We sell teaching and development robots from a catalogue to schools, university labs and small workshops.
Customers want a small off-road tracked robot chassis to carry their own computer, camera or arm.

1. We expect to sell 1,000 a year. It is a middle-priced product: sound, but not a showpiece.
2. It carries a payload of 6.2 kg.
3. Without payload it fits a storage tray 260 mm long, 220 mm wide and 105 mm high. With its cells it weighs at most 2.5 kg.
4. It drives on dry gravel, short grass and floors, and over door sills at full payload. Stones 10 mm high pass under the body at full payload. Rough ground must not jolt a camera as a rigid cart would.
5. Empty, it climbs a 40 mm step and a 30-degree slope. At full payload it climbs short 10-degree ramps.
6. At full payload it reaches 0.5 m/s on level floor, and turns on the spot on hard floor and on carpet.
7. It drives for one hour on a charge, the payload's own consumption apart. The supply is 11.1 V nominal. Our 12.6 V, 2 A charger has a 5.5 x 2.1 mm plug.
8. Our accessories bolt to two 6 mm T-slots, 170 mm apart, with M4 or M5 nuts. The host computer has a 2 x 20 connector at 2.54 mm pitch, in line with one long side of its 58 x 49 mm pattern of M2.5 holes. It draws up to 4 A at 5 V.
9. One outside switch stops the drives.
10. A school technician can change cells, or mend a broken track, with hand tools.
11. We have sheet-metal, machining, welding, printing and assembly shops. Regular suppliers do mouldings, castings, pressings, extrusions, springs, rubber, circuit boards and finishing.

The designer's answer:

**What the motors must do**

I allow 2.2 kg for the robot, so with 6.2 kg on top the tracks carry 82 N. Rolling resistance on a floor I take as a tenth of that, 8.2 N.

Turning on the spot is the hard case. The tracks scrub sideways, with a moment of friction x weight x contact length / 4. At a friction of 0.5 and a contact of 117 mm that is 1.2 N m. With track centres 140 mm apart, each side pushes 8.6 N for it, and another 4.1 N for rolling.

The sprocket has 21 teeth at 7.8 mm pitch, so its pitch radius is 26.2 mm and each motor must give 0.33 N m. A 5.2 W, 30:1 gear motor gives 0.165 N m rated and 0.45 N m stalled. A laden turn is therefore a matter of seconds.

This sets the wheel layout. If the tail wheels also stood on the ground, the contact would grow to about 170 mm and a turn would need 0.43 N m, almost a stall. I set them 8 mm higher than the road wheels, so they come down only on a climb or a step. The sprockets sit at the nose with their axis at 48 mm, so a 40 mm step meets the track below the axis.

**Fitting two motors across a narrow body**

Both motors lie on one axis. A can with encoder is about 31 mm long, and a round gearhead would add some 22 mm. Two of those need 106 mm, and I have 96 mm between the side plates. An L-shaped motor has a flat gearbox, 8 mm thick, with the can beside the output shaft and pointing the other way. The gearboxes lie outside an 80 mm hull and the cans pass through its walls. The side plates stand off by the same 8 mm. With 44 mm tracks and a shell over them, the width comes to 197 mm.

The motor shaft carries a turned aluminium hub and two laser-cut stainless sprocket plates on 25 mm standoffs. One plate runs in windows in the links, the other beside the outer edge of their shoes.

**Suspension**

Rigid axles would be cheaper, but every stone would lift the camera. I give each of the eight road wheels a see-saw arm, with the wheel on a 17 mm lever ahead of the pivot and the spring on a 9 mm lever behind. A swing of 36 degrees lifts the wheel 17 x sin 36 = 10 mm and stretches the spring 5.3 mm. A spring of 1.2 mm wire with 12 coils has 4.8 N/mm, so this adds 25 N at the spring and 13 N at the wheel. With springs wound without initial tension, I estimate that all eight wheels carry 30 N at droop and 128 N at bump, so 82 N sits about mid-travel.

The first arm stops at 29 degrees. There its axle spacer clears the inner sprocket by 1.9 mm; at 36 degrees only 0.3 mm would be left.

The arms are 1.5 mm 304 stainless. At 8,000 a year they pay for a blanking die; the side plates, idler arms and sprockets are laser-cut. A bare 1.5 mm edge is too short a bearing for a wheel that overhangs 17 mm: 0.05 mm of play would tip it almost 2 degrees. So each arm is riveted to a steel hub 8.9 mm long, which runs greased on a brass bush and tips 0.3 degrees. One polyurethane buffer stops each arm at both ends.

On a sill one pair of wheels may take everything, 41 N each. That twists the arm with 41 x 16.75 = 690 N mm, about 91 MPa across its narrowest 11 mm. Annealed 304 yields in shear near 120 MPa. A laden drop would bend the arms. Even off a sill the load can come suddenly, which doubles the stress to 182 MPa, so they need thicker sheet.

**Tracks that can be mended**

A rubber band is quiet, but once torn it is scrap. I use 66 pinned links a side. At 132,000 links a year a mould is justified, and acetal runs well on steel pins. At stall the pull is 0.45 / 0.0262 = 17 N.

The track slackens as the road wheels rise, so the upper idler swings on its own arm. A torsion spring gives about 50 N mm, or 3 N at the 16 mm lever. That can't resist the drive's pull, so a stop lies 3 degrees inward and takes it. The tail axle clamps in a slot with 4.5 mm of travel. That changes the loop by about 8 mm, one link.

All twelve wheels are moulded acetal on two 625 ball bearings each. Plain bores at a friction of 0.2 would add 82 x 0.2 x 2.5 / 10.5 = 4 N of drag, about half the rolling resistance.

**Body and payload**

A moulded body needs large tools that 1,000 a year would hardly repay. I fold hull and shell from 2 mm 5052 aluminium, powder coated. The hull is an open trough for the cells and supply board. The shell's deck rests on its walls, and four M3 screws close it.

The T-slots are two sawn lengths of 20 x 10 mm extruded 6063. The track runs close below, so their screws end in posts flush with the deck's underside. The screw heads stand in the slots, so between them only drop-in nuts fit. Printed nylon caps close the ends.

A 3 mm aluminium carrier under the deck holds the driver board, the display and a removable laminate cover. The host's socket stands 2 mm proud of the deck.

**Power and leads**

Three 18650 cells in series give 11.1 V. Both motors at rated current, plus 1.5 W of electronics, draw 2 x 0.8 x 11.1 + 1.5 = 19 W. One hour needs 1.7 Ah, so I ask for cells of at least 2 Ah and 10 A that may be charged at 2 A. At 11.1 V the peak is about 8.5 A: 4 for stalled motors, 2.5 for the 5 V converter and 2 for servos. The power plugs and the fuse are rated 10 A. But the pack's protection cuts out at 8.75 A, and at 10 V the converter takes 2.8 A, which makes 8.8. The cut-out must rise, within the cells' 10 A. The rear button switches the supply to the drives.

No lead crosses a moving joint. Those between shell and hull lie in loops, so the shell can stand behind the open hull while they are plugged in.

**Assembly and service**

Each side plate is built up on the bench with motor, arms, wheels and springs, set on two pins of the hull and bolted. Idler and sprocket follow. The track is pinned flat, wrapped on, closed with one pin and tightened at the tail axle. Then come supply board, cells and the finished shell. For new cells, undo four screws. For a broken link, slacken the tail axle and drive out its pins from the inside.

**Check against the brief**

- Volume and price: the processes suit 1,000 a year; not costed.
- Payload, 6.2 kg: the arms hold on level ground and, at rest, on sills by the sums above; to come off a sill they must be thicker. The deck carries the rails 45 mm outside the hull's walls: 30 N x 45 mm on 95 mm of 2 mm sheet is about 21 MPa. To be tested. The first arm then keeps only about 2 mm of travel.
- Size: met, 231 x 197 x 91 mm, and 2 mm longer with the tail axle drawn right back. Raising the deck by 6 mm, as gravel demands, makes it 97 mm high.
- Mass: met; I estimate about 2.2 kg with cells, of the 2.5 kg allowed.
- Stones of 10 mm: met on firm ground, though by only 0.9 mm at worst. Between the tracks the tail axles' nuts are lowest, at 18.9 mm with the road wheels at droop, and 10.9 mm when the tail wheels are pressed down to the ground.
- Dry gravel: missed as long as small stones can jam under the deck; see the weak spot below.
- Short grass and door sills laden: to be tested, the sills with the thicker arms.
- Ride: in doubt at full payload, where a bump of more than 2 mm can put the first wheels on their stops. They need stiffer springs. With those, to be tested; there are no dampers.
- 40 mm step: to be tested.
- 30 degrees empty: 0.166 N m a side, about the rated torque. It needs a friction of 0.58. Missed on smooth ramps: at the 0.5 taken above the plastic links slip from 27 degrees on, so they need rubber treads, no higher than the ribs are now. A turn on hard floor may then take as much torque as on carpet.
- 10-degree ramp laden: 0.29 N m, above rated and below stall, so short climbs only; to be tested.
- Speed laden: about 0.7 m/s, from 338 rpm free at 11.1 V and 0.11 N m of load; to be tested.
- Turning laden: possible on hard floor for seconds, to be tested. Missed on carpet: at a friction of 0.9 it needs 0.5 N m, so there, and on hard floor once it has the treads, it must steer in arcs until it gets stronger motors of the same size. At 2 A and 10 V each must give 0.65 N m, a quarter more than the turn takes, and still reach 0.5 m/s laden; gearboxes and motor fuses must bear the turn for seconds. Gearing the present ones 40:1 isn't enough: on a nearly empty pack they would stall at 0.45 x 40 / 30 x 10 / 12 = 0.5 N m.
- One hour: to be tested; by calculation 2 Ah cells are enough.
- Supply and charger: met, with 11.1 V and a 5.5 x 2.1 mm socket rated 3 A. The 5 V converter runs hot at its full 5 A; to be tested.
- Slots: met, 6.2 mm wide and 170 mm apart, with drop-in nuts.
- Host connector and holes: met, 2 x 20 at 2.54 mm in line with a 58 mm side; the host's pillars take the place of the cover's four screws.
- Switch and repair: met.

One more weak spot: the track's ribs pass 1.5 mm under the deck above the sprocket, so a stone carried round can jam there. It has to drive on gravel, so the deck must rise 6 mm, and a lip at each end of it must keep out any stone too big for the gap, even with the idler at its lowest. From there the idler can rise 4.5 mm, and the ribs must still clear the tail's lip. A stone let in at one end must also get out at the other. Under a raised deck the upper run has more room to lift, and the links below must still keep clear of arms and axles as the sprocket turns.

What I do next, none of it yet in the model that follows; all four hold up its release:

1. Choose the stronger motors and time laden turns on carpet and hard floor, with the treads on and the pack nearly empty.
2. Settle how the treads hold on the acetal links, draw them and try them on a smooth 30-degree ramp.
3. Work out the raised deck, the run of the track under it and the heights of its lips, draw them and try them on gravel, forwards and backwards.
4. Size the thicker arms, the stiffer front springs and the higher cut-out, and try them laden over sills.

design.py (build123d, millimetres) builds the pieces and their assembly, and ends with product, the parts list, where each made piece names the folder of its shop programs. Its other words: bodies: what moves as one, the first standing still; joins: how the copies of a body hold; joints: a tree, each at 0 in the pose drawn; stops: copies that meet at the end of a range; loops: pins that close a linkage; rolls: how it runs on the floor; springs: their two ends; cables: drawn only; order: each copy with the way it comes from, and how far; show: about six seconds of the product at work; along: threaded on before the wire is fixed; carries: the load of its use; yearly: how many are made in a year; spec: the ratings, loads, sizes and flows of such a product; drives: what moves each axis; tools: tool points with their payload. Part 1 of 2:

FILE: design.py
"""Tracked robot base: folded aluminium hull, two sprung link tracks, payload rails."""
import cmath
import functools
import math

from build123d import *

# x is across (+x the robot's left), the nose points to -y, y = 0 is the middle of the deck.
SIDES = (1, -1)
UP = (Align.CENTER, Align.CENTER, Align.MIN)
DOWN = (Align.CENTER, Align.CENTER, Align.MAX)
M25_CLEAR, M3_CLEAR, M4_CLEAR, M4_FREE, M5_CLEAR = 2.7, 3.4, 4.2, 4.5, 5.2
M3_CLINCH, M4_STANDOFF = 4.2, 7.1  # mounting holes of self-clinching nuts and standoffs
CLINCH_PIN_D, CLINCH_PIN_L, CLINCH_PIN_HEAD, PILOT_PLAY = 4, 12, (4.1, 1.3), 0.1

# Shell
SHEET = 2
BEND_R = 2
BEND_OUT = BEND_R + SHEET
DECK = 81
UNDER_DECK = DECK - SHEET
WIDTH = 197
DECK_END, EAR_END = 75, 82
EAR_X = (75, 80)
SLOPE = 45
SETBACK = BEND_OUT * math.tan(math.radians(SLOPE / 2))
BROW = 79.5  # where deck and sloping panels would meet
NOSE, TAIL = -1, 1
RUN = {NOSE: 20, TAIL: 30}
RETURN = {NOSE: 29, TAIL: 30}  # the flanges that turn back under the panels
RETURN_SCREW = {NOSE: 23, TAIL: 25}
RETURN_W, RETURN_NECK, RETURN_SHOULDER = 75, 64, 12
LIP_SCREW_X = 24.5
SKIRT = [(-EAR_END, DECK - BEND_OUT), (-88.5, 70.5), (-88.5, 52), (-60, 31), (32, 31), (71, 42), (EAR_END, 52), (EAR_END, DECK - BEND_OUT)]
SKIRT_BAR = [(-68, 60.5), (-49.5, 47), (-42, 47), (-60.5, 60.5)]
SKIRT_BAR_PITCH = 19
SKIRT_VEE = [(-30, 60.5), (-17, 50.5), (-4, 60.5), (-11, 60.5), (-16.5, 56.5), (-22.5, 60.5)]
SKIRT_SLOT_AT, SKIRT_SLOT = (35, 47), (38, 2)
STRAP_SLOT_X, STRAP_SLOT_Y, STRAP_SLOT = (47, 70), 38, (21, 3)
DECK_HOLE_SQUARE, DECK_HOLE = 135, 3
CARD_HOLES, CARD_HOLES_Y, CARD_HOLE = (86, 58), 25, 2.5
CARRIER_SCREWS = [(s * 34, y) for s in SIDES for y in (-51, 50)]
PANEL_ROW = 20  # down the slope from the brow
BUTTON_X, JACK_X, ANTENNA_X, PLUG_X = 0, -15.5, -31.5, (18, 31.5)
BUTTON_HOLE, JACK_HOLE, SMA_HOLE, PLUG_HOLE = 12.2, 8.2, 6.5, 6
SMA_D, SMA_OUT, SMA_WASHER, SMA_NUT, SMA_COUPLING = 6.35, 9, 1.5, 2, 5  # 1/4-36 UNS; the antenna seats on the barrel's end, clear of the nut
SMA_FLAT = 2.7  # from the axis: it keeps the barrel from turning in its hole

# Deck covers
SEAM = 0.3
HOST_HOLES, HOST_Y = (49, 58), 15.5  # Raspberry Pi HAT hole pattern
HOST_SCREWS = [(s * HOST_HOLES[0] / 2, HOST_Y + e * HOST_HOLES[1] / 2) for s in SIDES for e in SIDES]
HEADER_AT, HEADER, HEADER_PITCH = (-HOST_HOLES[0] / 2, HOST_Y), (5, 50.8, 11), 2.54  # 2 x 20 GPIO socket
CENTRE_PLATE = [(25.5, 50), (31, 44.5), (31, 0.5), (29.5, -1), (29.5, -5), (31, -6.5), (31, -45.5), (25, -51.5), (19, -51.5), (15, -55.5), (-15, -55.5),
                (-19, -51.5), (-25, -51.5), (-31, -45.5), (-31, -14.5), (-40, -14.5), (-40, 46), (-29, 46), (-25, 50)][::-1]
HEADER_SLOT, ROUTER_R = (HEADER[0] + 0.8, HEADER[1] + 0.8), 1.2
WINDOW, WINDOW_Y, WINDOW_CLIP = (52, 20), 62.5, 2
WINDOW_SCREWS = [(s * 20, WINDOW_Y) for s in SIDES]
SINK_D = 4.8
CARRIER, CARRIER_T, CARRIER_Y = (75, 134), 3, 8.5
UNDER_CARRIER = UNDER_DECK - CARRIER_T
CARRIER_OPENINGS = [(HOST_Y, 58, 51.4), (-34, 50, 26), (WINDOW_Y, 31, 12.5)]  # y, width, length
CARRIER_NECK = (-16, 39, 14)  # with the centre plate off, USB socket and card slot are reached through it

# Rails: 1020 profile, slot 6
RAIL_X, RAIL_L, RAIL_W, RAIL_H = 85, 150, 20, 10
RAIL_FLOOR, RAIL_SLOT = 4, 6.2
RAIL_HALF = [(RAIL_W / 2, 0, 1), (RAIL_W / 2, RAIL_H, 1), (3.8, RAIL_H, 0.2), (3.8, 9.5, 0.2), (RAIL_SLOT / 2, 9.5, 0.2), (RAIL_SLOT / 2, 8.2, 0.4),
             (5.5, 8.2, 0.4), (5.5, 6.5, 0.4), (RAIL_SLOT / 2, RAIL_FLOOR, 0.4)]  # x, z, corner radius
RAIL_PORT, RAIL_PORT_AT = 3.3, (6.8, 3.1)
RAIL_SCREW_Y = (-20, 48)  # their heads stand in the slot, so the payload is fixed with drop-in nuts
RAIL_POST = 4  # clinched standoffs, flush under the deck, where the track runs close
RAIL_POCKET_D, RAIL_POCKET_DEPTH, RAIL_POCKET_MOUTH, DRILL_POINT = 4.6, 2.4, 5.2, 118  # the rail drops over them
CAP_BACK, CAP_L, CAP_TIP, CAP_FLOOR, CAP_SCREW, CAP_RECESS, CAP_TONGUE = 2, 7, 9, 1.8, 3.8, 6, 2
CAP_EYE = [(2.5, 2), (5.2, 2), (2.5, 6)]

# Hull
BELLY = 26
HULL_W = 80
WALL_FOOT = BELLY + BEND_OUT
WALL = [(-81, WALL_FOOT), (90, WALL_FOOT), (107, 47), (107, 50), (78, UNDER_DECK), (-78, UNDER_DECK), (-98, 59), (-98, 47)]
WALL_SLOT_AT, WALL_SLOT = (-93, 50), (2.5, 6)
LIP, LIP_W, LIP_NOTCH, LIP_CLIP = {NOSE: 30, TAIL: 15}, 66, (36, 2), 2.5
LIP_ROOT = {e: BROW + 2 * RUN[e] - (DECK - BELLY) + SHEET / math.sin(math.radians(SLOPE)) for e in RUN}
LIP_SCREW = {e: (DECK - RUN[e] - BELLY) / math.sin(math.radians(SLOPE)) - SHEET - RETURN_SCREW[e] for e in RUN}
LIP_FLOAT = 1.5  # slots in the nose lip take up the scatter of the bends
MOTOR_HOLE, MOTOR_RELIEF = 34, 26
HULL_BOLTS = [(-8, 55), (20, 43), (57, 43), (57, 56)]
LOCATING_PINS, LOCATING_SLOT = [(-14, 46), (38, 46)], 1  # the rear one stands in a slot of the side plate

# Drive
SPROCKET_AT = (-72, 48)
GEARBOX_H, GEARBOX_T, GEARBOX_NOSE, GEARBOX_R = 36, 8, 17, 11
CAN_OFFSET, CAN_D, CAN_L = 32, 33, 23
CAN_AT = (SPROCKET_AT[0] + CAN_OFFSET, SPROCKET_AT[1])
GEARBOX_BOLTS = [(-2, e * 13) for e in SIDES]
GEARBOX_TAPS = [(17, e * 13) for e in SIDES]
SHAFT_D, SHAFT_FLAT, SHAFT_L, SHAFT_BOSS = 6, 5.5, 16.5, 10
STEEL = 1.5
PLATE_X = HULL_W / 2 + GEARBOX_T
PLATE_OUT = PLATE_X + STEEL
TEETH, ROOT_R, TIP_R, TOOTH_BASE, TOOTH_TIP = 21, 24.4, 28.3, 4, 1.6
FLANK_R, FLANK_ANGLE = 26.8, 8  # the flanks are steep until past the pins, so that the knuckles don't climb them
SPROCKET_BOLT_R, STANDOFF_L, STANDOFF_AF, STANDOFF_DEPTH = 14, 25, 5.5, 8
HUB_X, HUB_D, HUB_L, HUB_FLANGE_D, HUB_FLANGE, HUB_SCREW_Z = 50.5, 18, 14, 35, 2, 5
SET_SCREW_L, INNER_TIP_R = 6, 27.5  # the inner teeth are cut back to clear the links' bridges and the first axle
STANDOFF_X = HUB_X + HUB_L
INNER_PLATE_X, OUTER_PLATE_X = STANDOFF_X - HUB_FLANGE - STEEL, STANDOFF_X + STANDOFF_L

# Track links: u runs from the outer edge inward
TRACK_W, TRACK_OUT, PITCH, LINKS = 44, 92, 7.8, 66
PITCH_R = PITCH / 2 / math.sin(math.pi / TEETH)
KNUCKLE_R, LINK_GAP, SHOE_EDGE = 1.7, 0.2, 3.1
RIB_W, RIB_H, RIB_L, RIB_NOTCH = 2, 3.3, 41, 0.5
RIB_NOTCHES = [(9.2, 12), (19.6, 22.4), (29.2, 32)]
LUGS = [(4.8, 8.5), (13, 18.8), (23.7, 27.6), (34.2, 39)]
WEB, WEB_H, WEB_FLARE, INNER_WEB = 0.8, 1.5, 1, 1.8
LOW_WEB_H, TAB_WEB_U = 0.8, 42.2
RIB_MARK_U, RIB_MARK = 18.6, (1.3, 0.15)
TOOTH_WINDOW = (28.6, 33.2)
BRIDGE_Y, BRIDGE_Z = 5, 2.1  # the bar across the window stands above the teeth, which drive on the knuckles
HORNS, HORN_H, HORN_BASE, HORN_TIP, HORN_TIP_R = (7.6, 25.6), 5, (1.7, 3), (1.1, 1.8), 0.8  # their tips pass outside the axles' heads
PIN_D, PIN_KNURL_D, PIN_KNURL_L, PIN_HEAD, PIN_POINT = 1.2, 1.3, 4, (1.9, 0.4), (0.7, 1.2)
PIN_BORE, PIN_LEAD_IN = 1.45, 0.2  # the pin is snug in its own link, and turns in the lugs of the one before
BORE_Y = PITCH - (PIN_BORE - PIN_D) / 2  # set back by the pin's play, so that the track has its pitch when it pulls

# Wheels and suspension
WHEEL_D, WHEEL_W, WHEEL_X, WHEEL_GROOVE = 21, 14, 68, (3, 1.4, 1.5)  # groove: mouth, floor, depth
BEARING_BORE, BEARING_D, BEARING_W, BEARING_SINK = 5, 16, 5, 0.5  # 625-ZZ
WHEEL_SEAT, WHEEL_BORE = 15.92, 13.5
WHEEL_Z = RIB_H + KNUCKLE_R + WHEEL_D / 2
WHEEL_PITCH, FIRST_WHEEL = 36, -47
ROAD_WHEELS = [(FIRST_WHEEL + k * WHEEL_PITCH, WHEEL_Z) for k in range(4)]
TAIL_AT, IDLER_AT = (114, 23.5), (83, 56)
TAIL_TRAVEL, TAIL_SLOPE = 4.5, -20  # the tail axle clamps in a slot, and takes up one link of length
AXLE_IN, AXLE_OUT = WHEEL_X + BEARING_SINK, WHEEL_X + WHEEL_W - BEARING_SINK
ARM_X, ARM_ANGLE, WHEEL_LEVER, SPRING_LEVER = 57.5, 36, 17, 9
ARM_SWINGS = (29, ARM_ANGLE, ARM_ANGLE, ARM_ANGLE)  # 10 of lift; the first has 8, and stops 1.9 short of the sprocket's teeth
WHEEL_EYE, ARM_EYE, SPRING_EYE = 5.5, 8, 3.5  # radii
FINGER_ANGLE, FINGER_W, FINGER_L, FINGER_ROOT = 82, 5, 16, 2  # the finger meets the stop at droop, the arm's upper edge at bump
BUFFER_D, BUFFER_L = 8, 10
JOURNAL, JOURNAL_PLAY, END_PLAY = 6, 0.05, 0.2
BUSH_D, BUSH_FOOT, BUSH_PILOT = 10, 1, (5, 1.3)
ARM_HUB_NECK, ARM_HUB_HEAD = 8, (9, 0.5)
SPACER_D, SPACER_COLLAR_D, AXLE_FOOT = 7, 12.8, (10, 1)  # the collar centres the spacer between the bearings
IDLER_SPACER_D, IDLER_FOOT_D, IDLER_FOOT = 8, 12, 4  # the foot bridges the slot
# 4.8 N/mm, and 5.2 at the front, which bears more. The eight wheels carry 30 N at droop and 128 N at bump; robot and payload, 82 N, lift them 3 to 6
SPRING_D, SPRING_WIRE, SPRING_COILS, FRONT_COILS = 8, 1.2, 12, 11
SPRING_X, SPRING_L, SPRING_LEAN = 63.5, 29.2, (-18, 0, 0, 30)  # fitted length, to the middle of the loops' wire: 1.2 stretched, the front one 2.4
POST_D, POST_NECK, POST_HEAD, POST_TAIL, POST_HOLE = 5.5, (3.5, 2), 2, 7, 3.1  # grooved spring posts with an M3 tail
# The idler swings out on an arm of its own, and takes up the 4 of slack that the road wheels give as they rise
IDLER_LEVER, IDLER_ANGLE, IDLER_EYE, IDLER_FINGER_L, IDLER_RANGE = 16, -40, 7, 11.5, (-3, 22)
TORSION_D, TORSION_WIRE, TORSION_PITCH, TORSION_TURNS, TORSION_PRELOAD = 12, 0.9, 1.1, 4, 80  # 50 N mm, for 4 N in the track
TORSION_X, TORSION_LEG, TANG_LEVER, TANG_R, TANG_HOLE = 50.4, 11, 9, 1.5, 1.5
SIDE_PLATE = [(-86, 36, 5), (-40, 19.5, 20), (92, 19.5, 20), (133, 11, 7), (90, 61, 8), (-35, 61, 20), (-50, 67, 20), (-86, 67, 14)]  # y, z, corner radius

# Boards and cells
BOARD_T, BOARD_CORNER, SUPPLY_HOLE = 1.6, 3, 3.2
DRIVER, DRIVER_SPACER = (65, 65), 4
DRIVER_HOLES = [(s * (DRIVER[0] / 2 - BOARD_CORNER), e * (DRIVER[1] / 2 - BOARD_CORNER)) for s in SIDES for e in SIDES]
DRIVER_SCREWS = [(x, HOST_Y + y) for x, y in DRIVER_HOLES]
DRIVER_Z = UNDER_CARRIER - DRIVER_SPACER - BOARD_T
SUPPLY, SUPPLY_Y, SUPPLY_POST = (60, 93), 25.5, 6
SUPPLY_Z = BELLY + SUPPLY_POST
HOLDER, HOLDER_Y, CELL_PITCH, CELL_D, CELL_L, CELL_Z = (60, 76, 15), -8.5, 19.5, 18.4, 65, 11.4  # 18650 cells
CELL_BAY, HOLDER_LIP, CONTACT_SPAN = 18.7, 0.4, CELL_L + 7.7
SUPPLY_HOLES = [(s * CELL_PITCH / 2, -37.5) for s in SIDES] + [(s * 25.5, 42) for s in SIDES]  # the front pair lies between the cells
SUPPLY_SOCKETS = {"power": (13, 41), "button": (0, 42), "charge": (-12, 42)}  # JST VH, PH and XH, on top: no plug fits another's socket
DRIVER_SOCKETS = {"left motor": (2.5, 28.5), "right motor": (-13, 28.5), "display": (-29.5, 18.5), "power": (17, 19.5)}  # JST PH and VH, underneath
INLET_REACH = 2  # the power socket lies on its side, so far behind its pins
CONTROLLER_AT, RADIO_SOCKET = (-7, -12.5), (6, 6.5, 2)  # the radio module, and its U.FL socket from its middle
PH, XH, VH = (2, 4.5, 6, 4), (2.5, 5.8, 7, 5), (3.96, 8.5, 13, 4)  # pitch, depth, height, width beyond the pins
SOCKET_WALL, SOCKET_FLOOR, PLUG_GRIP, VH_HOLE = 0.6, 1.5, 0.04, 1.7


def polar(at, length, angle):
    return (at[0] + length * math.cos(math.radians(angle)), at[1] + length * math.sin(math.radians(angle)))


def stop_place(pivot, heading, hand, lever, eye, swing, d):
    """Where a round stop touches an arm's finger at this heading, and the edge of its lever when it has swung so far. hand: -1 if the arm lies turned over."""
    face, edge = math.radians(FINGER_ANGLE + 90), math.radians(90 - swing) + math.asin((eye - WHEEL_EYE) / lever)
    at = 1j * (cmath.rect(eye + d / 2, face) - cmath.rect((FINGER_W + d) / 2, edge)) / math.sin(edge - face)
    return polar(pivot, abs(at), heading + hand * math.degrees(cmath.phase(at)))


PIVOTS = [polar(at, WHEEL_LEVER, ARM_ANGLE) for at in ROAD_WHEELS]
BUFFERS = [stop_place(at, ARM_ANGLE, 1, WHEEL_LEVER, ARM_EYE, swing, BUFFER_D) for at, swing in zip(PIVOTS, ARM_SWINGS)]
ARM_POSTS = [polar(at, SPRING_LEVER, ARM_ANGLE) for at in PIVOTS]
LOOP_REACH = (POST_NECK[0] + SPRING_WIRE) / 2
SPRING_ENDS = [[polar(at, along - LOOP_REACH, 90 + lean) for along in (0, SPRING_L)] for at, lean in zip(ARM_POSTS, SPRING_LEAN)]
ANCHORS = [polar(top, -LOOP_REACH, 90 + lean) for (_, top), lean in zip(SPRING_ENDS, SPRING_LEAN)]
IDLER_PIVOT = polar(IDLER_AT, IDLER_LEVER, IDLER_ANGLE)
IDLER_STOP = stop_place(IDLER_PIVOT, IDLER_ANGLE - IDLER_RANGE[1], -1, IDLER_LEVER, IDLER_EYE, IDLER_RANGE[1] - IDLER_RANGE[0], CLINCH_PIN_D)
STOP_PINS, HULL_SPACERS = BUFFERS + [IDLER_STOP], HULL_BOLTS + [IDLER_PIVOT]


# The run of the track, in y + z j: from the sprocket down to the ground, under the road wheels, and taut round tail wheel and idler
GROUND_START, GROUND_RUN = FIRST_WHEEL - 7, 117
SEAT_ANGLE = 101  # of the first pin on the sprocket
WRAP_R = math.hypot(WHEEL_D / 2 + KNUCKLE_R, PITCH / 2)


def taut_line(circles):
    """Points along a line that is drawn tight, anticlockwise, round the inner ones of these (centre, radius) circles."""
    circles = [(complex(*at), r) for at, r in circles]
    normals = [cmath.phase(b - a) - math.acos((ra - rb) / abs(b - a)) for (a, ra), (b, rb) in zip(circles, circles[1:])]
    return [at + cmath.rect(r, start + (end - start) % math.tau * k / 120) for (at, r), start, end in zip(circles[1:], normals, normals[1:]) for k in range(121)]


def laid_out(turn, wrap, sunk):
    """Each pin, and the eye that closes the track, when the sprocket has turned so far and the pins pass the wheels at that radius.
    sunk: with the road wheels up at their stops, and the idler out at its own."""
    pins = [complex(*polar(SPROCKET_AT, PITCH_R, SEAT_ANGLE + turn))]
    idler, ground = IDLER_AT, [((GROUND_START, RIB_H), 0), ((GROUND_START + GROUND_RUN, RIB_H), 0)]
    if sunk:
        idler, ground = polar(IDLER_PIVOT, -IDLER_LEVER, IDLER_ANGLE - IDLER_RANGE[1]), [(polar(PIVOTS[0], -WHEEL_LEVER, ARM_ANGLE - ARM_SWINGS[0]), wrap)]
    front = [(idler, wrap), (SPROCKET_AT, PITCH_R), *ground]
    line = taut_line(front + [(TAIL_AT, wrap)] + front[:3])
    line = line[min(range(121), key=lambda k: abs(line[k] - pins[0])):]
    for a, b in zip(line, line[1:]):
        while len(pins) <= LINKS and abs(b - pins[-1]) >= PITCH:
            way = (b - a) / abs(b - a)
            back = (a - pins[-1]) / way
            pins.append(a + way * (math.sqrt(PITCH ** 2 - back.imag ** 2) - back.real))
    return pins


def closed_track(turn, sunk=False):
    """The pins, with the little slack taken up round tail wheel and idler."""
    centre, tight, wide = complex(*SPROCKET_AT), WRAP_R - 1, WRAP_R + 1
    for _ in range(24):
        pins = laid_out(turn, (tight + wide) / 2, sunk)
        if cmath.phase((pins[-1] - centre) / (pins[0] - centre)) > 0:
            tight = (tight + wide) / 2
        else:
            wide = (tight + wide) / 2
    return pins


HINGES = [(pin.real, pin.imag) for pin in closed_track(0)]


def rounded(corners):
    """A closed outline through (x, y, corner radius)."""
    with BuildSketch(mode=Mode.PRIVATE) as outline:
        Polygon(*[c[:2] for c in corners], align=None)
        for x, y, r in corners:
            fillet(outline.vertices().sort_by_distance((x, y, 0))[0], r)
    return outline.sketch


def symmetric(half):
    return list(half) + [(-c[0], *c[1:]) for c in reversed(half)]


# Folded sheet: each flat has a plane on its outer face, with y leading away from the bend before it
def folded(start, angle):
    return Plane(start.location * Pos(0, 0, -BEND_OUT) * Rot(-angle, 0, 0) * Pos(0, 0, BEND_OUT))


def further(plane, length):
    return Plane(plane.location * Pos(0, length, 0))


def bend(start, left, right, angle):
    section = Face(Wire.make_polygon([start.from_local_coords(p) for p in ((left, 0, 0), (right, 0, 0), (right, 0, -SHEET), (left, 0, -SHEET))]))
    return Solid.revolve(section, angle, Axis(start.from_local_coords((0, 0, -BEND_OUT)), -start.x_dir))


def brow_plane(end):
    return Plane((0, end * (BROW - SETBACK), DECK), x_dir=(end, 0, 0), z_dir=(0, 0, 1))


def panel_plane(end):
    return folded(brow_plane(end), SLOPE)


def panel_length(end):
    return RUN[end] / math.cos(math.radians(SLOPE)) - SETBACK - BEND_OUT


def return_plane(end):
    return folded(further(panel_plane(end), panel_length(end)), 90)


def keel_plane(end):
    return Plane((0, end * (LIP_ROOT[end] - SETBACK), BELLY), x_dir=(-end, 0, 0), z_dir=(0, 0, -1))


def lip_plane(end):
    return folded(keel_plane(end), SLOPE)


def deck_outline():
    corner = [(HULL_W / 2, BROW - SETBACK), (HULL_W / 2 + BROW - SETBACK - DECK_END, DECK_END), (EAR_X[0], DECK_END), (EAR_X[1], EAR_END), (WIDTH / 2 - BEND_OUT, EAR_END)]
    with BuildSketch(mode=Mode.PRIVATE) as deck:
        Polygon(*symmetric([(x, -y) for x, y in corner] + corner[::-1]), align=None)
        add(offset(rounded([(x, y, ROUTER_R) for x, y in CENTRE_PLATE]), SEAM, mode=Mode.PRIVATE), mode=Mode.SUBTRACT)
        with Locations((0, WINDOW_Y)):
            add(window_outline(SEAM), mode=Mode.SUBTRACT)
        with Locations(*[(s * x, e * STRAP_SLOT_Y) for s in SIDES for e in SIDES for x in STRAP_SLOT_X]):
            SlotOverall(*STRAP_SLOT, rotation=90, mode=Mode.SUBTRACT)
        with GridLocations(DECK_HOLE_SQUARE, DECK_HOLE_SQUARE, 2, 2):
            Circle(DECK_HOLE / 2, mode=Mode.SUBTRACT)
        with Locations((0, CARD_HOLES_Y)), GridLocations(*CARD_HOLES, 2, 2):
            Circle(CARD_HOLE / 2, mode=Mode.SUBTRACT)
        with Locations(*CARRIER_SCREWS):
            Circle(M3_CLEAR / 2, mode=Mode.SUBTRACT)
        with Locations(*RAIL_SCREWS):
            Circle(M3_CLINCH / 2, mode=Mode.SUBTRACT)
    return deck.sketch


def window_outline(more=0):
    with BuildSketch(mode=Mode.PRIVATE) as outline:
        Rectangle(WINDOW[0] + 2 * more, WINDOW[1] + 2 * more)
        chamfer(outline.vertices(), WINDOW_CLIP + more / 2)
    return outline.sketch


def skirt_outline():
    with BuildSketch(mode=Mode.PRIVATE) as skirt:
        add(Polygon(*SKIRT, align=None, mode=Mode.PRIVATE))
        fillet([v for v in skirt.vertices() if v.Y < DECK - BEND_OUT - 1], 2)
        with Locations((0, 0), (SKIRT_BAR_PITCH, 0)):
            Polygon(*SKIRT_BAR, align=None, mode=Mode.SUBTRACT)
        Polygon(*SKIRT_VEE, align=None, mode=Mode.SUBTRACT)
        with Locations(SKIRT_SLOT_AT):
            SlotOverall(*SKIRT_SLOT, mode=Mode.SUBTRACT)
    return skirt.sketch


def panel_outline(end):
    length, clip = panel_length(end), (HULL_W - RETURN_W) / 2
    with BuildSketch(mode=Mode.PRIVATE) as panel:
        Polygon(*symmetric([(HULL_W / 2, 0), (HULL_W / 2, length - clip), (RETURN_W / 2, length)]), align=None)
        if end == TAIL:
            for x, d in [(BUTTON_X, BUTTON_HOLE), (JACK_X, JACK_HOLE), (ANTENNA_X, SMA_HOLE)] + [(x, PLUG_HOLE) for x in PLUG_X]:
                with Locations((x, PANEL_ROW - SETBACK)):
                    Circle(d / 2, mode=Mode.SUBTRACT)
            with Locations((ANTENNA_X, PANEL_ROW - SETBACK + SMA_FLAT + PILOT_PLAY)):
                Rectangle(SMA_HOLE, 1, align=(Align.CENTER, Align.MIN))
    return panel.sketch


def return_outline(end):
    step = (RETURN_W - RETURN_NECK) / 2
    with BuildSketch(mode=Mode.PRIVATE) as flange:
        Polygon(*symmetric([(RETURN_W / 2, 0), (RETURN_W / 2, RETURN_SHOULDER - step), (RETURN_NECK / 2, RETURN_SHOULDER), (RETURN_NECK / 2, RETURN[end] - BEND_OUT)]), align=None)
        with Locations(*[(s * LIP_SCREW_X, RETURN_SCREW[end] - BEND_OUT) for s in SIDES]):
            Circle(M3_CLINCH / 2, mode=Mode.SUBTRACT)
    return flange.sketch


RAIL_SCREWS = [(s * RAIL_X, y) for s in SIDES for y in RAIL_SCREW_Y]
CAP_SCREWS = [(s * RAIL_X, e * (RAIL_L / 2 + CAP_SCREW)) for s in SIDES for e in SIDES]


def make_shell():
    with BuildPart() as shell:
        extrude(Plane.XY.offset(UNDER_DECK) * deck_outline(), SHEET, dir=(0, 0, 1))
        for side in SIDES:
            add(bend(Plane((side * (WIDTH / 2 - BEND_OUT), 0, DECK), x_dir=(0, -side, 0), z_dir=(0, 0, 1)), -EAR_END, EAR_END, 90))
            extrude(Plane.YZ.offset(side * WIDTH / 2) * skirt_outline(), SHEET, dir=(-side, 0, 0))
        for end in (NOSE, TAIL):
            panel, flange = panel_plane(end), return_plane(end)
            add(bend(brow_plane(end), -HULL_W / 2, HULL_W / 2, SLOPE))
            extrude(panel * panel_outline(end), SHEET, dir=-panel.z_dir)
            add(bend(further(panel, panel_length(end)), -RETURN_W / 2, RETURN_W / 2, 90))
            extrude(flange * return_outline(end), SHEET, dir=-flange.z_dir)
        with Locations(*[(x, y, DECK) for x, y in CAP_SCREWS]):
            Hole(3 / 2, SHEET)  # M3
    return shell.part


FLOOR_ENDS = (SETBACK - LIP_ROOT[NOSE], LIP_ROOT[TAIL] - SETBACK)
WALL_BENDS = [(FLOOR_ENDS[0], CAN_AT[0] - MOTOR_RELIEF / 2), (CAN_AT[0] + MOTOR_RELIEF / 2, FLOOR_ENDS[1])]
SUPPLY_POSTS = [(x, SUPPLY_Y + y) for x, y in SUPPLY_HOLES]


def floor_outline():
    with BuildSketch(mode=Mode.PRIVATE) as floor:
        with Locations((0, sum(FLOOR_ENDS) / 2)):
            Rectangle(HULL_W - 2 * BEND_OUT, FLOOR_ENDS[1] - FLOOR_ENDS[0])
        with Locations(*[(s * (HULL_W / 2 - BEND_OUT), CAN_AT[0]) for s in SIDES]):
            RectangleRounded(2 * SHEET, MOTOR_RELIEF, 1, mode=Mode.SUBTRACT)
        with Locations(*SUPPLY_POSTS):
            Circle(M3_CLINCH / 2, mode=Mode.SUBTRACT)
    return floor.sketch


def wall_outline():
    with BuildSketch(mode=Mode.PRIVATE) as wall:
        Polygon(*WALL, align=None)
        with Locations(CAN_AT):
            Circle(MOTOR_HOLE / 2, mode=Mode.SUBTRACT)
            Rectangle(MOTOR_RELIEF, MOTOR_HOLE, align=(Align.CENTER, Align.MAX), mode=Mode.SUBTRACT)  # runs out through the bend
        with Locations(WALL_SLOT_AT):
            RectangleRounded(*WALL_SLOT, 0.5, mode=Mode.SUBTRACT)
        with Locations(SPROCKET_AT), Locations(*GEARBOX_BOLTS):
            Circle(M3_CLINCH / 2, mode=Mode.SUBTRACT)
        with Locations(*HULL_SPACERS):
            Circle(M4_STANDOFF / 2, mode=Mode.SUBTRACT)
        with Locations(*LOCATING_PINS):
            Circle(CLINCH_PIN_D / 2, mode=Mode.SUBTRACT)
    return wall.sketch


def lip_outline(end):
    top, notch, deep = LIP[end] - SETBACK, LIP_NOTCH[0] / 2, LIP_NOTCH[1]
    with BuildSketch(mode=Mode.PRIVATE) as lip:
        Polygon(*symmetric([(LIP_W / 2, 0), (LIP_W / 2, top - LIP_CLIP), (LIP_W / 2 - LIP_CLIP, top), (notch, top), (notch - deep, top - deep)]), align=None)
        with Locations(*[(s * LIP_SCREW_X, LIP_SCREW[end] - SETBACK) for s in SIDES]):
            if end == NOSE:
                SlotCenterToCenter(LIP_FLOAT, M3_CLEAR, rotation=90, mode=Mode.SUBTRACT)
            else:
                Circle(M3_CLEAR / 2, mode=Mode.SUBTRACT)
    return lip.sketch


def make_hull():
    with BuildPart() as hull:
        extrude(Plane.XY.offset(BELLY) * floor_outline(), SHEET, dir=(0, 0, 1))
        for side in SIDES:
            start = Plane((side * (HULL_W / 2 - BEND_OUT), 0, BELLY), x_dir=(0, side, 0), z_dir=(0, 0, -1))
            for a, b in WALL_BENDS:
                add(bend(start, side * a, side * b, 90))
            extrude(Plane.YZ.offset(side * HULL_W / 2) * wall_outline(), SHEET, dir=(-side, 0, 0))
        for end in (NOSE, TAIL):
            lip = lip_plane(end)
            add(bend(keel_plane(end), -LIP_W / 2, LIP_W / 2, SLOPE))
            extrude(lip * lip_outline(end), SHEET, dir=-lip.z_dir)
    return hull.part


def carrier_outline():
    with BuildSketch(mode=Mode.PRIVATE) as outline:
        with Locations((0, CARRIER_Y)):
            RectangleRounded(*CARRIER, 3)
        for y, width, length in CARRIER_OPENINGS + [CARRIER_NECK]:
            with Locations((0, y)):
                RectangleRounded(width, length, 1, mode=Mode.SUBTRACT)
    return outline.sketch


def make_board_carrier():
    with BuildPart() as carrier:
        extrude(carrier_outline(), CARRIER_T)
        for places, d in ((CARRIER_SCREWS, 3), (HOST_SCREWS + DRIVER_SCREWS + WINDOW_SCREWS, 2.5)):  # M3, M2.5
            with Locations(*[(x, y, CARRIER_T) for x, y in places]):
                Hole(d / 2)
    return carrier.part


def centre_plate_outline():
    with BuildSketch(mode=Mode.PRIVATE) as outline:
        Polygon(*CENTRE_PLATE, align=None)
        fillet(outline.vertices(), ROUTER_R)
        with Locations(HEADER_AT):
            RectangleRounded(*HEADER_SLOT, ROUTER_R, mode=Mode.SUBTRACT)
    return outline.sketch


def make_centre_plate():
    with BuildPart() as plate:
        extrude(centre_plate_outline(), SHEET, dir=(0, 0, 1))
        with Locations(*[(x, y, SHEET) for x, y in HOST_SCREWS]):
            CounterSinkHole(M25_CLEAR / 2, SINK_D / 2, counter_sink_angle=90)
    return plate.part


def make_display_window():
    with BuildPart() as window:
        extrude(window_outline(), SHEET)
        with Locations(*[(x, 0, SHEET) for x, y in WINDOW_SCREWS]):
            CounterSinkHole(M25_CLEAR / 2, SINK_D / 2, counter_sink_angle=90)
    return window.part


def make_rail():
    r, mouth = RAIL_POCKET_D / 2, RAIL_POCKET_MOUTH / 2
    pocket = turned([(mouth, 0), (r, mouth - r), (r, RAIL_POCKET_DEPTH), (M3_CLEAR / 2, RAIL_POCKET_DEPTH + (r - M3_CLEAR / 2) / math.tan(math.radians(DRILL_POINT / 2)))], 0)
    with BuildPart() as rail:
        with BuildSketch(Plane.XZ):
            add(rounded(symmetric(RAIL_HALF)))
            with Locations(*[(s * RAIL_PORT_AT[0], RAIL_PORT_AT[1]) for s in SIDES]):
                Circle(RAIL_PORT / 2, mode=Mode.SUBTRACT)
        extrude(amount=RAIL_L / 2, both=True)
        with Locations(*[(0, y, RAIL_FLOOR) for y in RAIL_SCREW_Y]):
            Hole(M3_CLEAR / 2)
        with Locations(*[(0, y, 0) for y in RAIL_SCREW_Y]):
            add(pocket, mode=Mode.SUBTRACT)
    return rail.part


def make_rail_cap():
    with BuildPart() as cap:
        with BuildSketch(Plane.XZ):
            RectangleRounded(RAIL_W, RAIL_H, 1, align=(Align.CENTER, Align.MIN))
        extrude(amount=-CAP_L)
        with BuildSketch():
            Polygon(*symmetric([(RAIL_W / 2, 0), (RAIL_W / 2, CAP_BACK), (CAP_TIP / 2, CAP_L)]), align=None)
        extrude(amount=RAIL_H, mode=Mode.INTERSECT)
        with BuildSketch(Plane.YZ):
            Polygon((CAP_L, CAP_FLOOR + 0.6), (CAP_L, RAIL_H), (CAP_BACK - 0.5, RAIL_H), align=None)
        extrude(amount=RAIL_W, both=True, mode=Mode.SUBTRACT)
        with BuildSketch(Plane.XY.offset(CAP_FLOOR)):
            with Locations((0, CAP_SCREW + CAP_L / 2)):
                SlotCenterToCenter(CAP_L, CAP_RECESS, rotation=90)
        extrude(amount=RAIL_H, mode=Mode.SUBTRACT)
        for side in SIDES:
            with BuildSketch(Plane.YZ.offset(side * (CAP_RECESS / 2 + 1))):
                Polygon(*CAP_EYE, align=None)
            extrude(amount=side * RAIL_W / 2, mode=Mode.SUBTRACT)
        with Locations((0, -CAP_TONGUE / 2, RAIL_H)):
            Box(RAIL_SLOT - 0.4, CAP_TONGUE, RAIL_H - RAIL_FLOOR - 0.4, align=DOWN)
        chamfer(cap.edges().filter_by(Axis.Z).group_by(Axis.Y)[0], 0.4)
        with Locations((0, CAP_SCREW, CAP_FLOOR)):
            Hole(M3_CLEAR / 2)
    return cap.part


def on_gearbox(holes):
    return [(SPROCKET_AT[0] + y, SPROCKET_AT[1] + z) for y, z in holes]


def make_side_plate():
    with BuildPart() as plate:
        with BuildSketch():
            add(rounded(SIDE_PLATE))
            for places, d in (([SPROCKET_AT], SHAFT_BOSS + 0.2), (on_gearbox(GEARBOX_BOLTS + GEARBOX_TAPS), M3_CLEAR), (HULL_BOLTS, M4_FREE), (ANCHORS, POST_HOLE),
                              (PIVOTS + [IDLER_PIVOT], BUSH_PILOT[0] + PILOT_PLAY), (STOP_PINS, CLINCH_PIN_D), (LOCATING_PINS[:1], CLINCH_PIN_D + 2 * PILOT_PLAY)):
                with Locations(*places):
                    Circle(d / 2, mode=Mode.SUBTRACT)
            with Locations(LOCATING_PINS[1]):
                SlotCenterToCenter(LOCATING_SLOT, CLINCH_PIN_D + 2 * PILOT_PLAY, mode=Mode.SUBTRACT)
            with Locations(TAIL_AT):
                SlotCenterToCenter(TAIL_TRAVEL, M5_CLEAR, rotation=TAIL_SLOPE, mode=Mode.SUBTRACT)
        extrude(amount=STEEL, dir=(0, 0, 1))
    return plate.part


def swing_arm(pivot_eye, eyes, finger, holes):
    """Straight tapers from the pivot, at the origin, to each (x, radius) eye; a finger for the stop; and (x, diameter) holes."""
    with BuildPart() as arm:
        with BuildSketch():
            Circle(pivot_eye)
            for x, r in eyes:
                angle = math.degrees(math.acos((pivot_eye - r) / x))
                corners = [polar((0, 0), pivot_eye, -angle), polar((x, 0), r, -angle), polar((x, 0), r, angle), polar((0, 0), pivot_eye, angle)]
                Polygon(*corners[::1 if x > 0 else -1], align=None)
                with Locations((x, 0)):
                    Circle(r)
            with Locations(polar((0, 0), finger / 2, FINGER_ANGLE)):
                SlotCenterToCenter(finger, FINGER_W, rotation=FINGER_ANGLE)
            offset(amount=FINGER_ROOT)  # out and back, which rounds the finger's root
            offset(amount=-FINGER_ROOT)
        extrude(amount=STEEL, dir=(0, 0, 1))
        for x, d in [(0, ARM_HUB_NECK + PILOT_PLAY), *holes]:
            with Locations((x, 0, STEEL)):
                Hole(d / 2)
    return arm.part


def make_arm():
    return swing_arm(ARM_EYE, [(-WHEEL_LEVER, WHEEL_EYE), (SPRING_LEVER, SPRING_EYE)], FINGER_L, [(-WHEEL_LEVER, M5_CLEAR), (SPRING_LEVER, POST_HOLE)])


def make_idler_arm():
    return swing_arm(IDLER_EYE, [(-IDLER_LEVER, WHEEL_EYE)], IDLER_FINGER_L, [(-IDLER_LEVER, M5_CLEAR), (-TANG_LEVER, TANG_HOLE)])


# Turned pieces: (radius, z) outlines of the outside, rising along the axis
def chamfered(d, length, edge=0.3):
    return [(d / 2 - edge, 0), (d / 2, edge), (d / 2, length - edge), (d / 2 - edge, length)]


def turned(outside, bore):
    with BuildPart() as piece:
        with BuildSketch(Plane.XZ):
            Polygon((bore / 2, outside[0][1]), *outside, (bore / 2, outside[-1][1]), align=None)
        revolve(axis=Axis.Z)
    return piece.part


ARM_HUB_X = PLATE_OUT + BUSH_FOOT + END_PLAY / 2
ARM_HUB_SEAT = ARM_X - ARM_HUB_X
ARM_HUB_L = ARM_HUB_SEAT + STEEL + ARM_HUB_HEAD[1]  # 8.9 of bearing against the wheel's overhang
ARM_HUB_BODY = chamfered(BUSH_D, ARM_HUB_SEAT)[:2] + [(BUSH_D / 2, ARM_HUB_SEAT), (ARM_HUB_NECK / 2, ARM_HUB_SEAT)]
BUSH_L = BUSH_FOOT + ARM_HUB_L + END_PLAY
JOURNAL_R = (JOURNAL - JOURNAL_PLAY) / 2
BUSH = [(r, z - BUSH_PILOT[1]) for r, z in chamfered(*BUSH_PILOT, 0.15)[:2]] + [(BUSH_PILOT[0] / 2, 0), (BUSH_D / 2, 0), (BUSH_D / 2, BUSH_FOOT), (JOURNAL_R, BUSH_FOOT)] + chamfered(2 * JOURNAL_R, BUSH_L, 0.2)[2:]
HUB = chamfered(HUB_D, HUB_L, 0.5)[:2] + [(HUB_D / 2, HUB_L - HUB_FLANGE)] + [(r, z + HUB_L - HUB_FLANGE) for r, z in chamfered(HUB_FLANGE_D, HUB_FLANGE)]
HUB_LEAD_IN = 0.4
BEARING_GAP = AXLE_OUT - AXLE_IN - 2 * BEARING_W
BEARING_SPACER = [(SPACER_D / 2, 0), (SPACER_COLLAR_D / 2, 0.5), (SPACER_COLLAR_D / 2, BEARING_GAP - 0.5), (SPACER_D / 2, BEARING_GAP)]
AXLE_SPACER = chamfered(*AXLE_FOOT, 0.2) + [(SPACER_D / 2, AXLE_FOOT[1])] + chamfered(SPACER_D, AXLE_IN - ARM_X - STEEL, 0.2)[2:]
IDLER_SPACER = chamfered(IDLER_FOOT_D, IDLER_FOOT) + [(IDLER_SPACER_D / 2, IDLER_FOOT)] + chamfered(IDLER_SPACER_D, AXLE_IN - PLATE_OUT, 0.2)[2:]


def arm_hub(end):
    with BuildPart() as hub:
        add(turned(ARM_HUB_BODY + end, JOURNAL))
        chamfer(hub.edges().filter_by(GeomType.CIRCLE).group_by(Axis.Z)[0].sort_by(SortBy.RADIUS)[0], HUB_LEAD_IN)
    return hub.part


def make_arm_hub():  # riveted into the arm over a mandrel; it runs greased on the pivot bush
    return arm_hub([(ARM_HUB_NECK / 2, ARM_HUB_SEAT + STEEL), (ARM_HUB_HEAD[0] / 2, ARM_HUB_SEAT + STEEL), (ARM_HUB_HEAD[0] / 2, ARM_HUB_L)])


def make_pivot_bush():
    return turned(BUSH, M4_CLEAR)


def make_bearing_spacer():
    return turned(BEARING_SPACER, M5_CLEAR)


def make_axle_spacer():
    return turned(AXLE_SPACER, M5_CLEAR)


def make_idler_spacer():
    return turned(IDLER_SPACER, M5_CLEAR)


def make_hub():
    with BuildPart() as hub:
        add(turned(HUB, SHAFT_D))
        chamfer(hub.edges().filter_by(GeomType.CIRCLE).group_by(Axis.Z)[0].sort_by(SortBy.RADIUS)[0], HUB_LEAD_IN)
        with Locations((0, 0, HUB_L)), PolarLocations(SPROCKET_BOLT_R, 3):
            Hole(M3_CLEAR / 2)
        with BuildSketch(Plane.YZ):
            with Locations((0, HUB_SCREW_Z)):
                Circle(4 / 2)  # M4 set screw
        extrude(amount=HUB_D, mode=Mode.SUBTRACT)
    return hub.part


WHEEL = chamfered(WHEEL_D, WHEEL_W, 0.9)
WHEEL_POCKET = [(WHEEL_SEAT / 2 + 0.4, 0), (WHEEL_SEAT / 2, 0.4), (WHEEL_SEAT / 2, BEARING_SINK + BEARING_W), (WHEEL_BORE / 2, BEARING_SINK + BEARING_W)]


def make_wheel():
    with BuildPart() as wheel:
        add(turned(WHEEL, WHEEL_BORE))
        with BuildSketch(Plane.XZ):
            mouth, floor, depth = WHEEL_GROOVE
            with Locations((WHEEL_D / 2, WHEEL_W / 2)):
                Polygon((0, -mouth / 2), (0, mouth / 2), (-depth, floor / 2), (-depth, -floor / 2), align=None)
            for face, way in ((0, 1), (WHEEL_W, -1)):  # bearing seats with a lead-in
                Polygon(*[(r, face + way * z) for r, z in [(WHEEL_BORE / 2, 0), *WHEEL_POCKET]][::way], align=None)
        revolve(axis=Axis.Z, mode=Mode.SUBTRACT)
    return wheel.part


def sprocket_plate(tip_r, bore):
    foot = math.sqrt(ROOT_R ** 2 - (TOOTH_BASE / 2) ** 2)
    flank = TOOTH_BASE - 2 * (FLANK_R - foot) * math.tan(math.radians(FLANK_ANGLE))
    tip = flank - (flank - TOOTH_TIP) * (tip_r - FLANK_R) / (TIP_R - FLANK_R)
    half = [(foot, TOOTH_BASE / 2), (FLANK_R, flank / 2), (tip_r, tip / 2)]
    with BuildPart() as plate:
        with BuildSketch():
            Circle(ROOT_R)
            with PolarLocations(0, TEETH):
                Polygon(*[(x, -y) for x, y in half], *half[::-1], align=None)
            with PolarLocations(SPROCKET_BOLT_R, 3):
                Circle(M3_CLEAR / 2, mode=Mode.SUBTRACT)
            if bore:
                Circle(bore / 2, mode=Mode.SUBTRACT)
        extrude(amount=STEEL)
    return plate.part


def make_outer_sprocket():
    return sprocket_plate(TIP_R, 0)


def make_inner_sprocket():
    return sprocket_plate(INNER_TIP_R, HUB_D + 0.2)


# A link lies with its outer edge on x = 0, its own pin on the x axis, the next pin at y = PITCH, and its tread towards +z
HINGE_ROOM = KNUCKLE_R + LINK_GAP

def make_track_link():
    toe = PITCH - HINGE_ROOM
    with BuildPart() as link:
        with BuildSketch(Plane.YZ):
            Circle(KNUCKLE_R)
        extrude(amount=RIB_L)
        with BuildSketch(Plane.XZ) as rib:
            Rectangle(RIB_L, RIB_H, align=(Align.MIN, Align.MIN))
            fillet(rib.vertices().group_by(Axis.Y)[-1], 2.5)
            for a, b in RIB_NOTCHES:
                with Locations(((a + b) / 2, RIB_H)):
                    Rectangle(b - a, 2 * RIB_NOTCH, mode=Mode.SUBTRACT)
        extrude(amount=RIB_W / 2, both=True)
        with BuildSketch():  # shoe
            Polygon((SHOE_EDGE, 0), (RIB_L, 0), (RIB_L, HINGE_ROOM), (TRACK_W, HINGE_ROOM), (TRACK_W, toe), (SHOE_EDGE, toe), align=None)
            for a, b in LUGS:
                with Locations((a, toe)):
                    Rectangle(b - a, HINGE_ROOM, align=(Align.MIN, Align.MIN))
            with Locations((TOOTH_WINDOW[0], 0)):
                Rectangle(TOOTH_WINDOW[1] - TOOTH_WINDOW[0], PITCH, align=(Align.MIN, Align.MIN), mode=Mode.SUBTRACT)
        extrude(amount=-KNUCKLE_R)
        with BuildSketch():  # low webs along the toe and across the inner tab
            for a, b in ((LUGS[0][1], LUGS[1][0]), (LUGS[1][1], LUGS[2][0]), (LUGS[3][1], TRACK_W)):
                with Locations((a, toe)):
                    Rectangle(b - a, WEB, align=(Align.MIN, Align.MAX))
            with Locations((TAB_WEB_U, toe)):
                Rectangle(WEB, toe - HINGE_ROOM, align=(Align.CENTER, Align.MAX))
        extrude(amount=LOW_WEB_H)
        with BuildSketch():  # raised webs that run from the rib into each lug
            for (a, b), inner in zip(LUGS, (WEB, WEB, WEB, INNER_WEB)):
                Polygon((a - WEB_FLARE, 0), (b + WEB_FLARE, 0), (b, toe), (b, PITCH), (a, PITCH), (a, toe), align=None)
                Polygon((a - WEB_FLARE + WEB, 0), (b + WEB_FLARE - inner, 0), (b - inner, toe), (a + WEB, toe), align=None, mode=Mode.SUBTRACT)
        extrude(amount=WEB_H)
        with BuildSketch(Plane.XZ.offset(-BRIDGE_Y)), Locations((sum(TOOTH_WINDOW) / 2, 0)):
            Rectangle(TOOTH_WINDOW[1] - TOOTH_WINDOW[0] + 2 * WEB, BRIDGE_Z + WEB, align=(Align.CENTER, Align.MIN))
            Rectangle(TOOTH_WINDOW[1] - TOOTH_WINDOW[0], BRIDGE_Z, align=(Align.CENTER, Align.MIN), mode=Mode.SUBTRACT)
        extrude(amount=WEB / 2, both=True)
        for a, b in LUGS:
            with BuildSketch(Plane.YZ.offset(a)):
                with Locations((PITCH, 0)):
                    Circle(KNUCKLE_R)
            extrude(amount=b - a)
            with Locations(((a + b) / 2, 0, 0)):
                Box(b - a + 2 * LINK_GAP, 2 * HINGE_ROOM, 2 * HINGE_ROOM, mode=Mode.SUBTRACT)  # room for the lug of the link before
        for u in HORNS:
            with BuildSketch(Plane((u, PITCH / 2, -KNUCKLE_R))):
                Rectangle(*HORN_BASE)
            with BuildSketch(Plane((u, PITCH / 2, -KNUCKLE_R - HORN_H))):
                Rectangle(*HORN_TIP)
            loft()
        fillet(link.edges().filter_by(Axis.X).group_by(Axis.Z)[0], HORN_TIP_R)
        with Locations((RIB_MARK_U, 0, RIB_H)):
            Hole(RIB_MARK[0] / 2, RIB_MARK[1])
        with BuildSketch(Plane.YZ):
            Circle(PIN_D / 2)
            with Locations((BORE_Y, 0)):
                Circle(PIN_BORE / 2)
        extrude(amount=TRACK_W, mode=Mode.SUBTRACT)
        with Locations(Plane.YZ):
            Cone(PIN_D / 2 + PIN_LEAD_IN, PIN_D / 2, PIN_LEAD_IN, align=UP, mode=Mode.SUBTRACT)
    return link.part


PIN = [(PIN_HEAD[0] / 2, -PIN_HEAD[1]), (PIN_HEAD[0] / 2, 0), (PIN_KNURL_D / 2, 0), (PIN_KNURL_D / 2, PIN_KNURL_L), (PIN_D / 2, PIN_KNURL_L + 0.2), (PIN_D / 2, RIB_L - PIN_POINT[1]), (PIN_POINT[0] / 2, RIB_L)]


def make_track_pin():
    return turned(PIN, 0)


def make_spring():  # close wound, with a loop in the groove of each post
    return turned([(SPRING_D / 2, 0), (SPRING_D / 2, SPRING_L)], SPRING_D - 2 * SPRING_WIRE)


# The idler's spring lies round the arm's hub: one leg bears on the stop pin, and the other ends in a tang that stands in the arm
STOP_ARM, STOP_ANGLE = cmath.polar(complex(*IDLER_STOP) - complex(*IDLER_PIVOT))
COIL_START = math.degrees(STOP_ANGLE + math.acos((TORSION_D + CLINCH_PIN_D + TORSION_WIRE) / 2 / STOP_ARM))
TANG_ANGLE = IDLER_ANGLE + 180 - math.degrees((TANG_HOLE - TORSION_WIRE) / 2 / TANG_LEVER)  # against the side of its hole
COIL_ANGLE = 360 * TORSION_TURNS + (TANG_ANGLE - math.degrees(math.acos(TORSION_D / 2 / TANG_LEVER)) - COIL_START) % 360
COIL_L = TORSION_PITCH * COIL_ANGLE / 360
TANG_LEG = math.sqrt(TANG_LEVER ** 2 - (TORSION_D / 2) ** 2)
TANG_TIP = ARM_X + STEEL - TORSION_X


def make_left_idler_spring():
    with BuildPart() as spring:
        with BuildLine():
            coil = Helix(TORSION_PITCH, COIL_L, TORSION_D / 2)
            leg = Line(coil @ 0 - (coil % 0) * TORSION_LEG, coil @ 0)
            corner = coil @ 1 + (coil % 1) * TANG_LEG
            FilletPolyline(coil @ 1, corner, (corner.X, corner.Y, TANG_TIP), radius=TANG_R)
        with BuildSketch(Plane(leg @ 0, z_dir=leg % 0)):
            Circle(TORSION_WIRE / 2)
        sweep()
    return spring.part


def make_right_idler_spring():  # wound the other way, so that the load winds both tighter
    with BuildPart() as spring:
        mirror(make_left_idler_spring(), Plane.XZ)
    return spring.part


def board(size, holes, d, sockets):
    with BuildPart() as pcb:
        with BuildSketch():
            RectangleRounded(*size, BOARD_CORNER)
            with Locations(*holes):
                Circle(d / 2, mode=Mode.SUBTRACT)
            with Locations(sockets["power"]), GridLocations(VH[0], 0, 2, 1):
                Circle(VH_HOLE / 2, mode=Mode.SUBTRACT)
        extrude(amount=BOARD_T)
    return pcb.part


def make_driver_board():
    return board(DRIVER, DRIVER_HOLES, M25_CLEAR, DRIVER_SOCKETS)


def make_supply_board():
    return board(SUPPLY, SUPPLY_HOLES, SUPPLY_HOLE, SUPPLY_SOCKETS)


# Bought units
ENCODER_Z = -GEARBOX_T - CAN_L - 2
MOTOR_SOCKET = Location((CAN_OFFSET + 10.5, 0, ENCODER_Z - BOARD_T), (180, 0, 90))


def make_motor_case():
    """L-shaped 520 gear motor: the gearbox's face on z = 0, the shaft on +z, the can and its encoder on -z."""
    with BuildPart() as motor:
        with BuildSketch():
            with Locations((-GEARBOX_NOSE, 0)):
                RectangleRounded(GEARBOX_NOSE + CAN_OFFSET + GEARBOX_R, GEARBOX_H, GEARBOX_R, align=(Align.MIN, Align.CENTER))
            with Locations((CAN_OFFSET, 0)):
                Rectangle(GEARBOX_H, GEARBOX_H, align=(Align.MIN, Align.CENTER), mode=Mode.SUBTRACT)
                Circle(GEARBOX_H / 2)
            with Locations(*GEARBOX_BOLTS):
                Circle(3.2 / 2, mode=Mode.SUBTRACT)
            with Locations(*GEARBOX_TAPS):
                Circle(3 / 2, mode=Mode.SUBTRACT)
        extrude(amount=-GEARBOX_T)
        Cylinder(SHAFT_BOSS / 2, STEEL, align=UP)
        with Locations((0, 0, 1 - GEARBOX_T)):
            Cylinder(SHAFT_D / 2 + 0.02, 2 * GEARBOX_T, align=UP, mode=Mode.SUBTRACT)
        with Locations((CAN_OFFSET, 0, -GEARBOX_T)):
            Cylinder(CAN_D / 2, CAN_L, align=DOWN)
        chamfer(motor.edges().group_by(Axis.Z)[0], 1)  # leads the can into the hull's wall
        with Locations((CAN_OFFSET, 0, -GEARBOX_T)):
            Cylinder(5, CAN_L + 2, align=DOWN)
        with Locations((CAN_OFFSET, 0, ENCODER_Z)):
            Cylinder(CAN_D / 2 - 0.5, BOARD_T, align=DOWN)  # Hall sensor board
            Cylinder(7, BOARD_T + 4, align=DOWN)  # magnet disc under its cover
        add(MOTOR_SOCKET * make_socket(6, PH))
    return motor.part


def make_motor_shaft():
    with BuildPart() as shaft:
        add(turned([(SHAFT_D / 2 - 0.01, 1.1 - GEARBOX_T), (SHAFT_D / 2 - 0.01, SHAFT_L - 0.4), (SHAFT_D / 2 - 0.4, SHAFT_L)], 0))
        with Locations((SHAFT_FLAT, 0, 4)):
            Box(SHAFT_D, SHAFT_D, SHAFT_L, align=UP, mode=Mode.SUBTRACT)
    return shaft.part


def make_bearing_inner():
    return turned([(4.25, 0), (4.25, BEARING_W)], BEARING_BORE)


def make_bearing_outer():
    with BuildPart() as ring:
        add(turned(chamfered(BEARING_D, BEARING_W, 0.2), 8.6))
        with Locations((0, 0, 0), (0, 0, BEARING_W)):
            Cylinder(6.75, 0.6, mode=Mode.SUBTRACT)  # the shields lie back
    return ring.part


def screw(d, length, head, key=0, cross=0):
    """head: its (radius, z) outline. A hexagon key or a cross recess drives it."""
    top = head[-1][1]
    with BuildPart() as piece:
        add(turned([(0.39 * d, -length), (d / 2, 0.12 * d - length), (d / 2, head[0][1])] + [p for p in head if p != (d / 2, head[0][1])], 0))
        with BuildSketch(Plane.XY.offset(top)):
            if key:
                RegularPolygon(key / 2, 6, major_radius=False)
            else:
                Rectangle(cross, cross / 4)
                Rectangle(cross / 4, cross)
        extrude(amount=-0.55 * (key or cross), mode=Mode.SUBTRACT)
    return piece.part


def make_cap_screw(d, length):  # ISO 4762
    r, key = {3: (2.75, 2.5), 4: (3.5, 3)}[d]
    return screw(d, length, [(r, 0), (r, 0.9 * d), (0.9 * r, d)], key)


def make_button_screw(d, length):  # ISO 7380
    r, h = 0.95 * d, 0.55 * d
    return screw(d, length, [(r, 0), (r, 0.15 * h), (0.91 * r, 0.4 * h), (0.42 * r, h)], {3: 2, 4: 2.5}[d])


def make_pan_screw(d, length):  # ISO 7045
    r, h = {2.5: (2.5, 2.1), 3: (2.8, 2.4)}[d]
    return screw(d, length, [(r, 0), (r, 0.45 * h), (0.85 * r, 0.8 * h), (0.57 * r, h)], cross=d)


def make_sunk_screw(length):  # ISO 7046 M2.5
    return screw(2.5, length, [(1.25, 1.25 - SINK_D / 2), (SINK_D / 2 - 0.05, -0.05), (SINK_D / 2 - 0.05, 0)], cross=2.7)


def make_axle_screw(length):
    return screw(5, length, [(5.25, 0), (5.25, 1.2), (5, 1.5)], 2.5)


def make_set_screw():  # ISO 4026 M4
    return screw(4, SET_SCREW_L, [(2, 0)], 2)


def make_spring_post(seat):
    """Its shoulder stands on the face at x = seat, and its groove takes the spring's loop."""
    neck, width = POST_NECK
    groove = SPRING_X - seat - width / 2
    return screw(3, POST_TAIL, [(POST_D / 2, 0), (POST_D / 2, groove), (neck / 2, groove), (neck / 2, groove + width)] + [(r, z + groove + width) for r, z in chamfered(POST_D, POST_HEAD)], 2)


def make_clinch_pin():  # its ribbed head is pressed flush, and swages the sheet into an undercut
    head, depth = CLINCH_PIN_HEAD
    return turned([(head / 2, 0), (head / 2, depth), (CLINCH_PIN_D / 2, depth)] + chamfered(CLINCH_PIN_D, CLINCH_PIN_L, 0.5)[2:], 0)


def nut(d, flats, height, collar=0):
    corner = flats / 2 / math.cos(math.radians(30))
    with BuildPart() as piece:
        add(turned([(flats / 2, 0), (corner + 0.01, flats / 16), (corner + 0.01, height - flats / 16), (flats / 2, height)], d))
        with BuildSketch():
            RegularPolygon(corner, 6)
        extrude(amount=height, mode=Mode.INTERSECT)
        if collar:
            add(turned([(0.47 * flats, height), (0.4 * flats, height + collar)], d))
    return piece.part


def make_lock_nut(d):
    return nut(d, *{2.5: (5, 2, 0.75), 3: (5.5, 2.4, 1.6), 4: (7, 3.2, 1.8), 5: (8, 3.2, 1.8)}[d])


def make_clinch_nut():  # M3
    return turned([(M3_CLINCH / 2, -0.9), (M3_CLINCH / 2, 0), (3.15, 0), (3.15, 1.5)], 3)


def make_ring(d, bore, height):
    return turned([(d / 2, 0), (d / 2, height)], bore)


def make_sprocket_standoff():
    with BuildPart() as standoff:
        Cylinder(0.59 * STANDOFF_AF, STANDOFF_L, align=UP)
        chamfer(standoff.edges().filter_by(GeomType.CIRCLE), 0.08 * STANDOFF_AF)
        with BuildSketch():
            RegularPolygon(STANDOFF_AF / 2, 6, major_radius=False, rotation=30)
        extrude(amount=STANDOFF_L, mode=Mode.INTERSECT)
        with Locations((0, 0, 0), (0, 0, STANDOFF_L - STANDOFF_DEPTH)):
            Cylinder(3 / 2, STANDOFF_DEPTH, align=UP, mode=Mode.SUBTRACT)
    return standoff.part


def make_button_body():
    with BuildPart() as body:
        add(turned([(5, -18), (5, -12), (6, -12), (6, 0), (7, 0), (7, 0.7), (6.2, 1.5)], 0))
        with Locations((0, 0, -2.6)):
            Cylinder(4.6, 9, align=UP, mode=Mode.SUBTRACT)
        with Locations(*[(s * 2.5, 0, -18) for s in SIDES]):
            Box(0.5, 2.2, 5, align=DOWN)
    return body.part


def make_button_cap():
    return turned([(4.5, -1), (4.5, 1.6), (4.3, 1.8)], 0)


def make_jack():
    with BuildPart() as jack:
        add(turned([(3.25, -11), (3.25, -8), (4, -8), (4, 0), (4.8, 0), (4.8, 3), (4.3, 3.5)], 0))
        with Locations((0, 0, -6)):
            add(make_ring(5.7, 2, 10), mode=Mode.SUBTRACT)  # for a 5.5 x 2.1 barrel plug
        with Locations((0, 0, 2)):
            Cylinder(2, 2, align=UP, mode=Mode.SUBTRACT)
        with Locations(*[(s * 2, 0, -11) for s in SIDES]):
            Box(0.4, 2, 4, align=DOWN)
    return jack.part
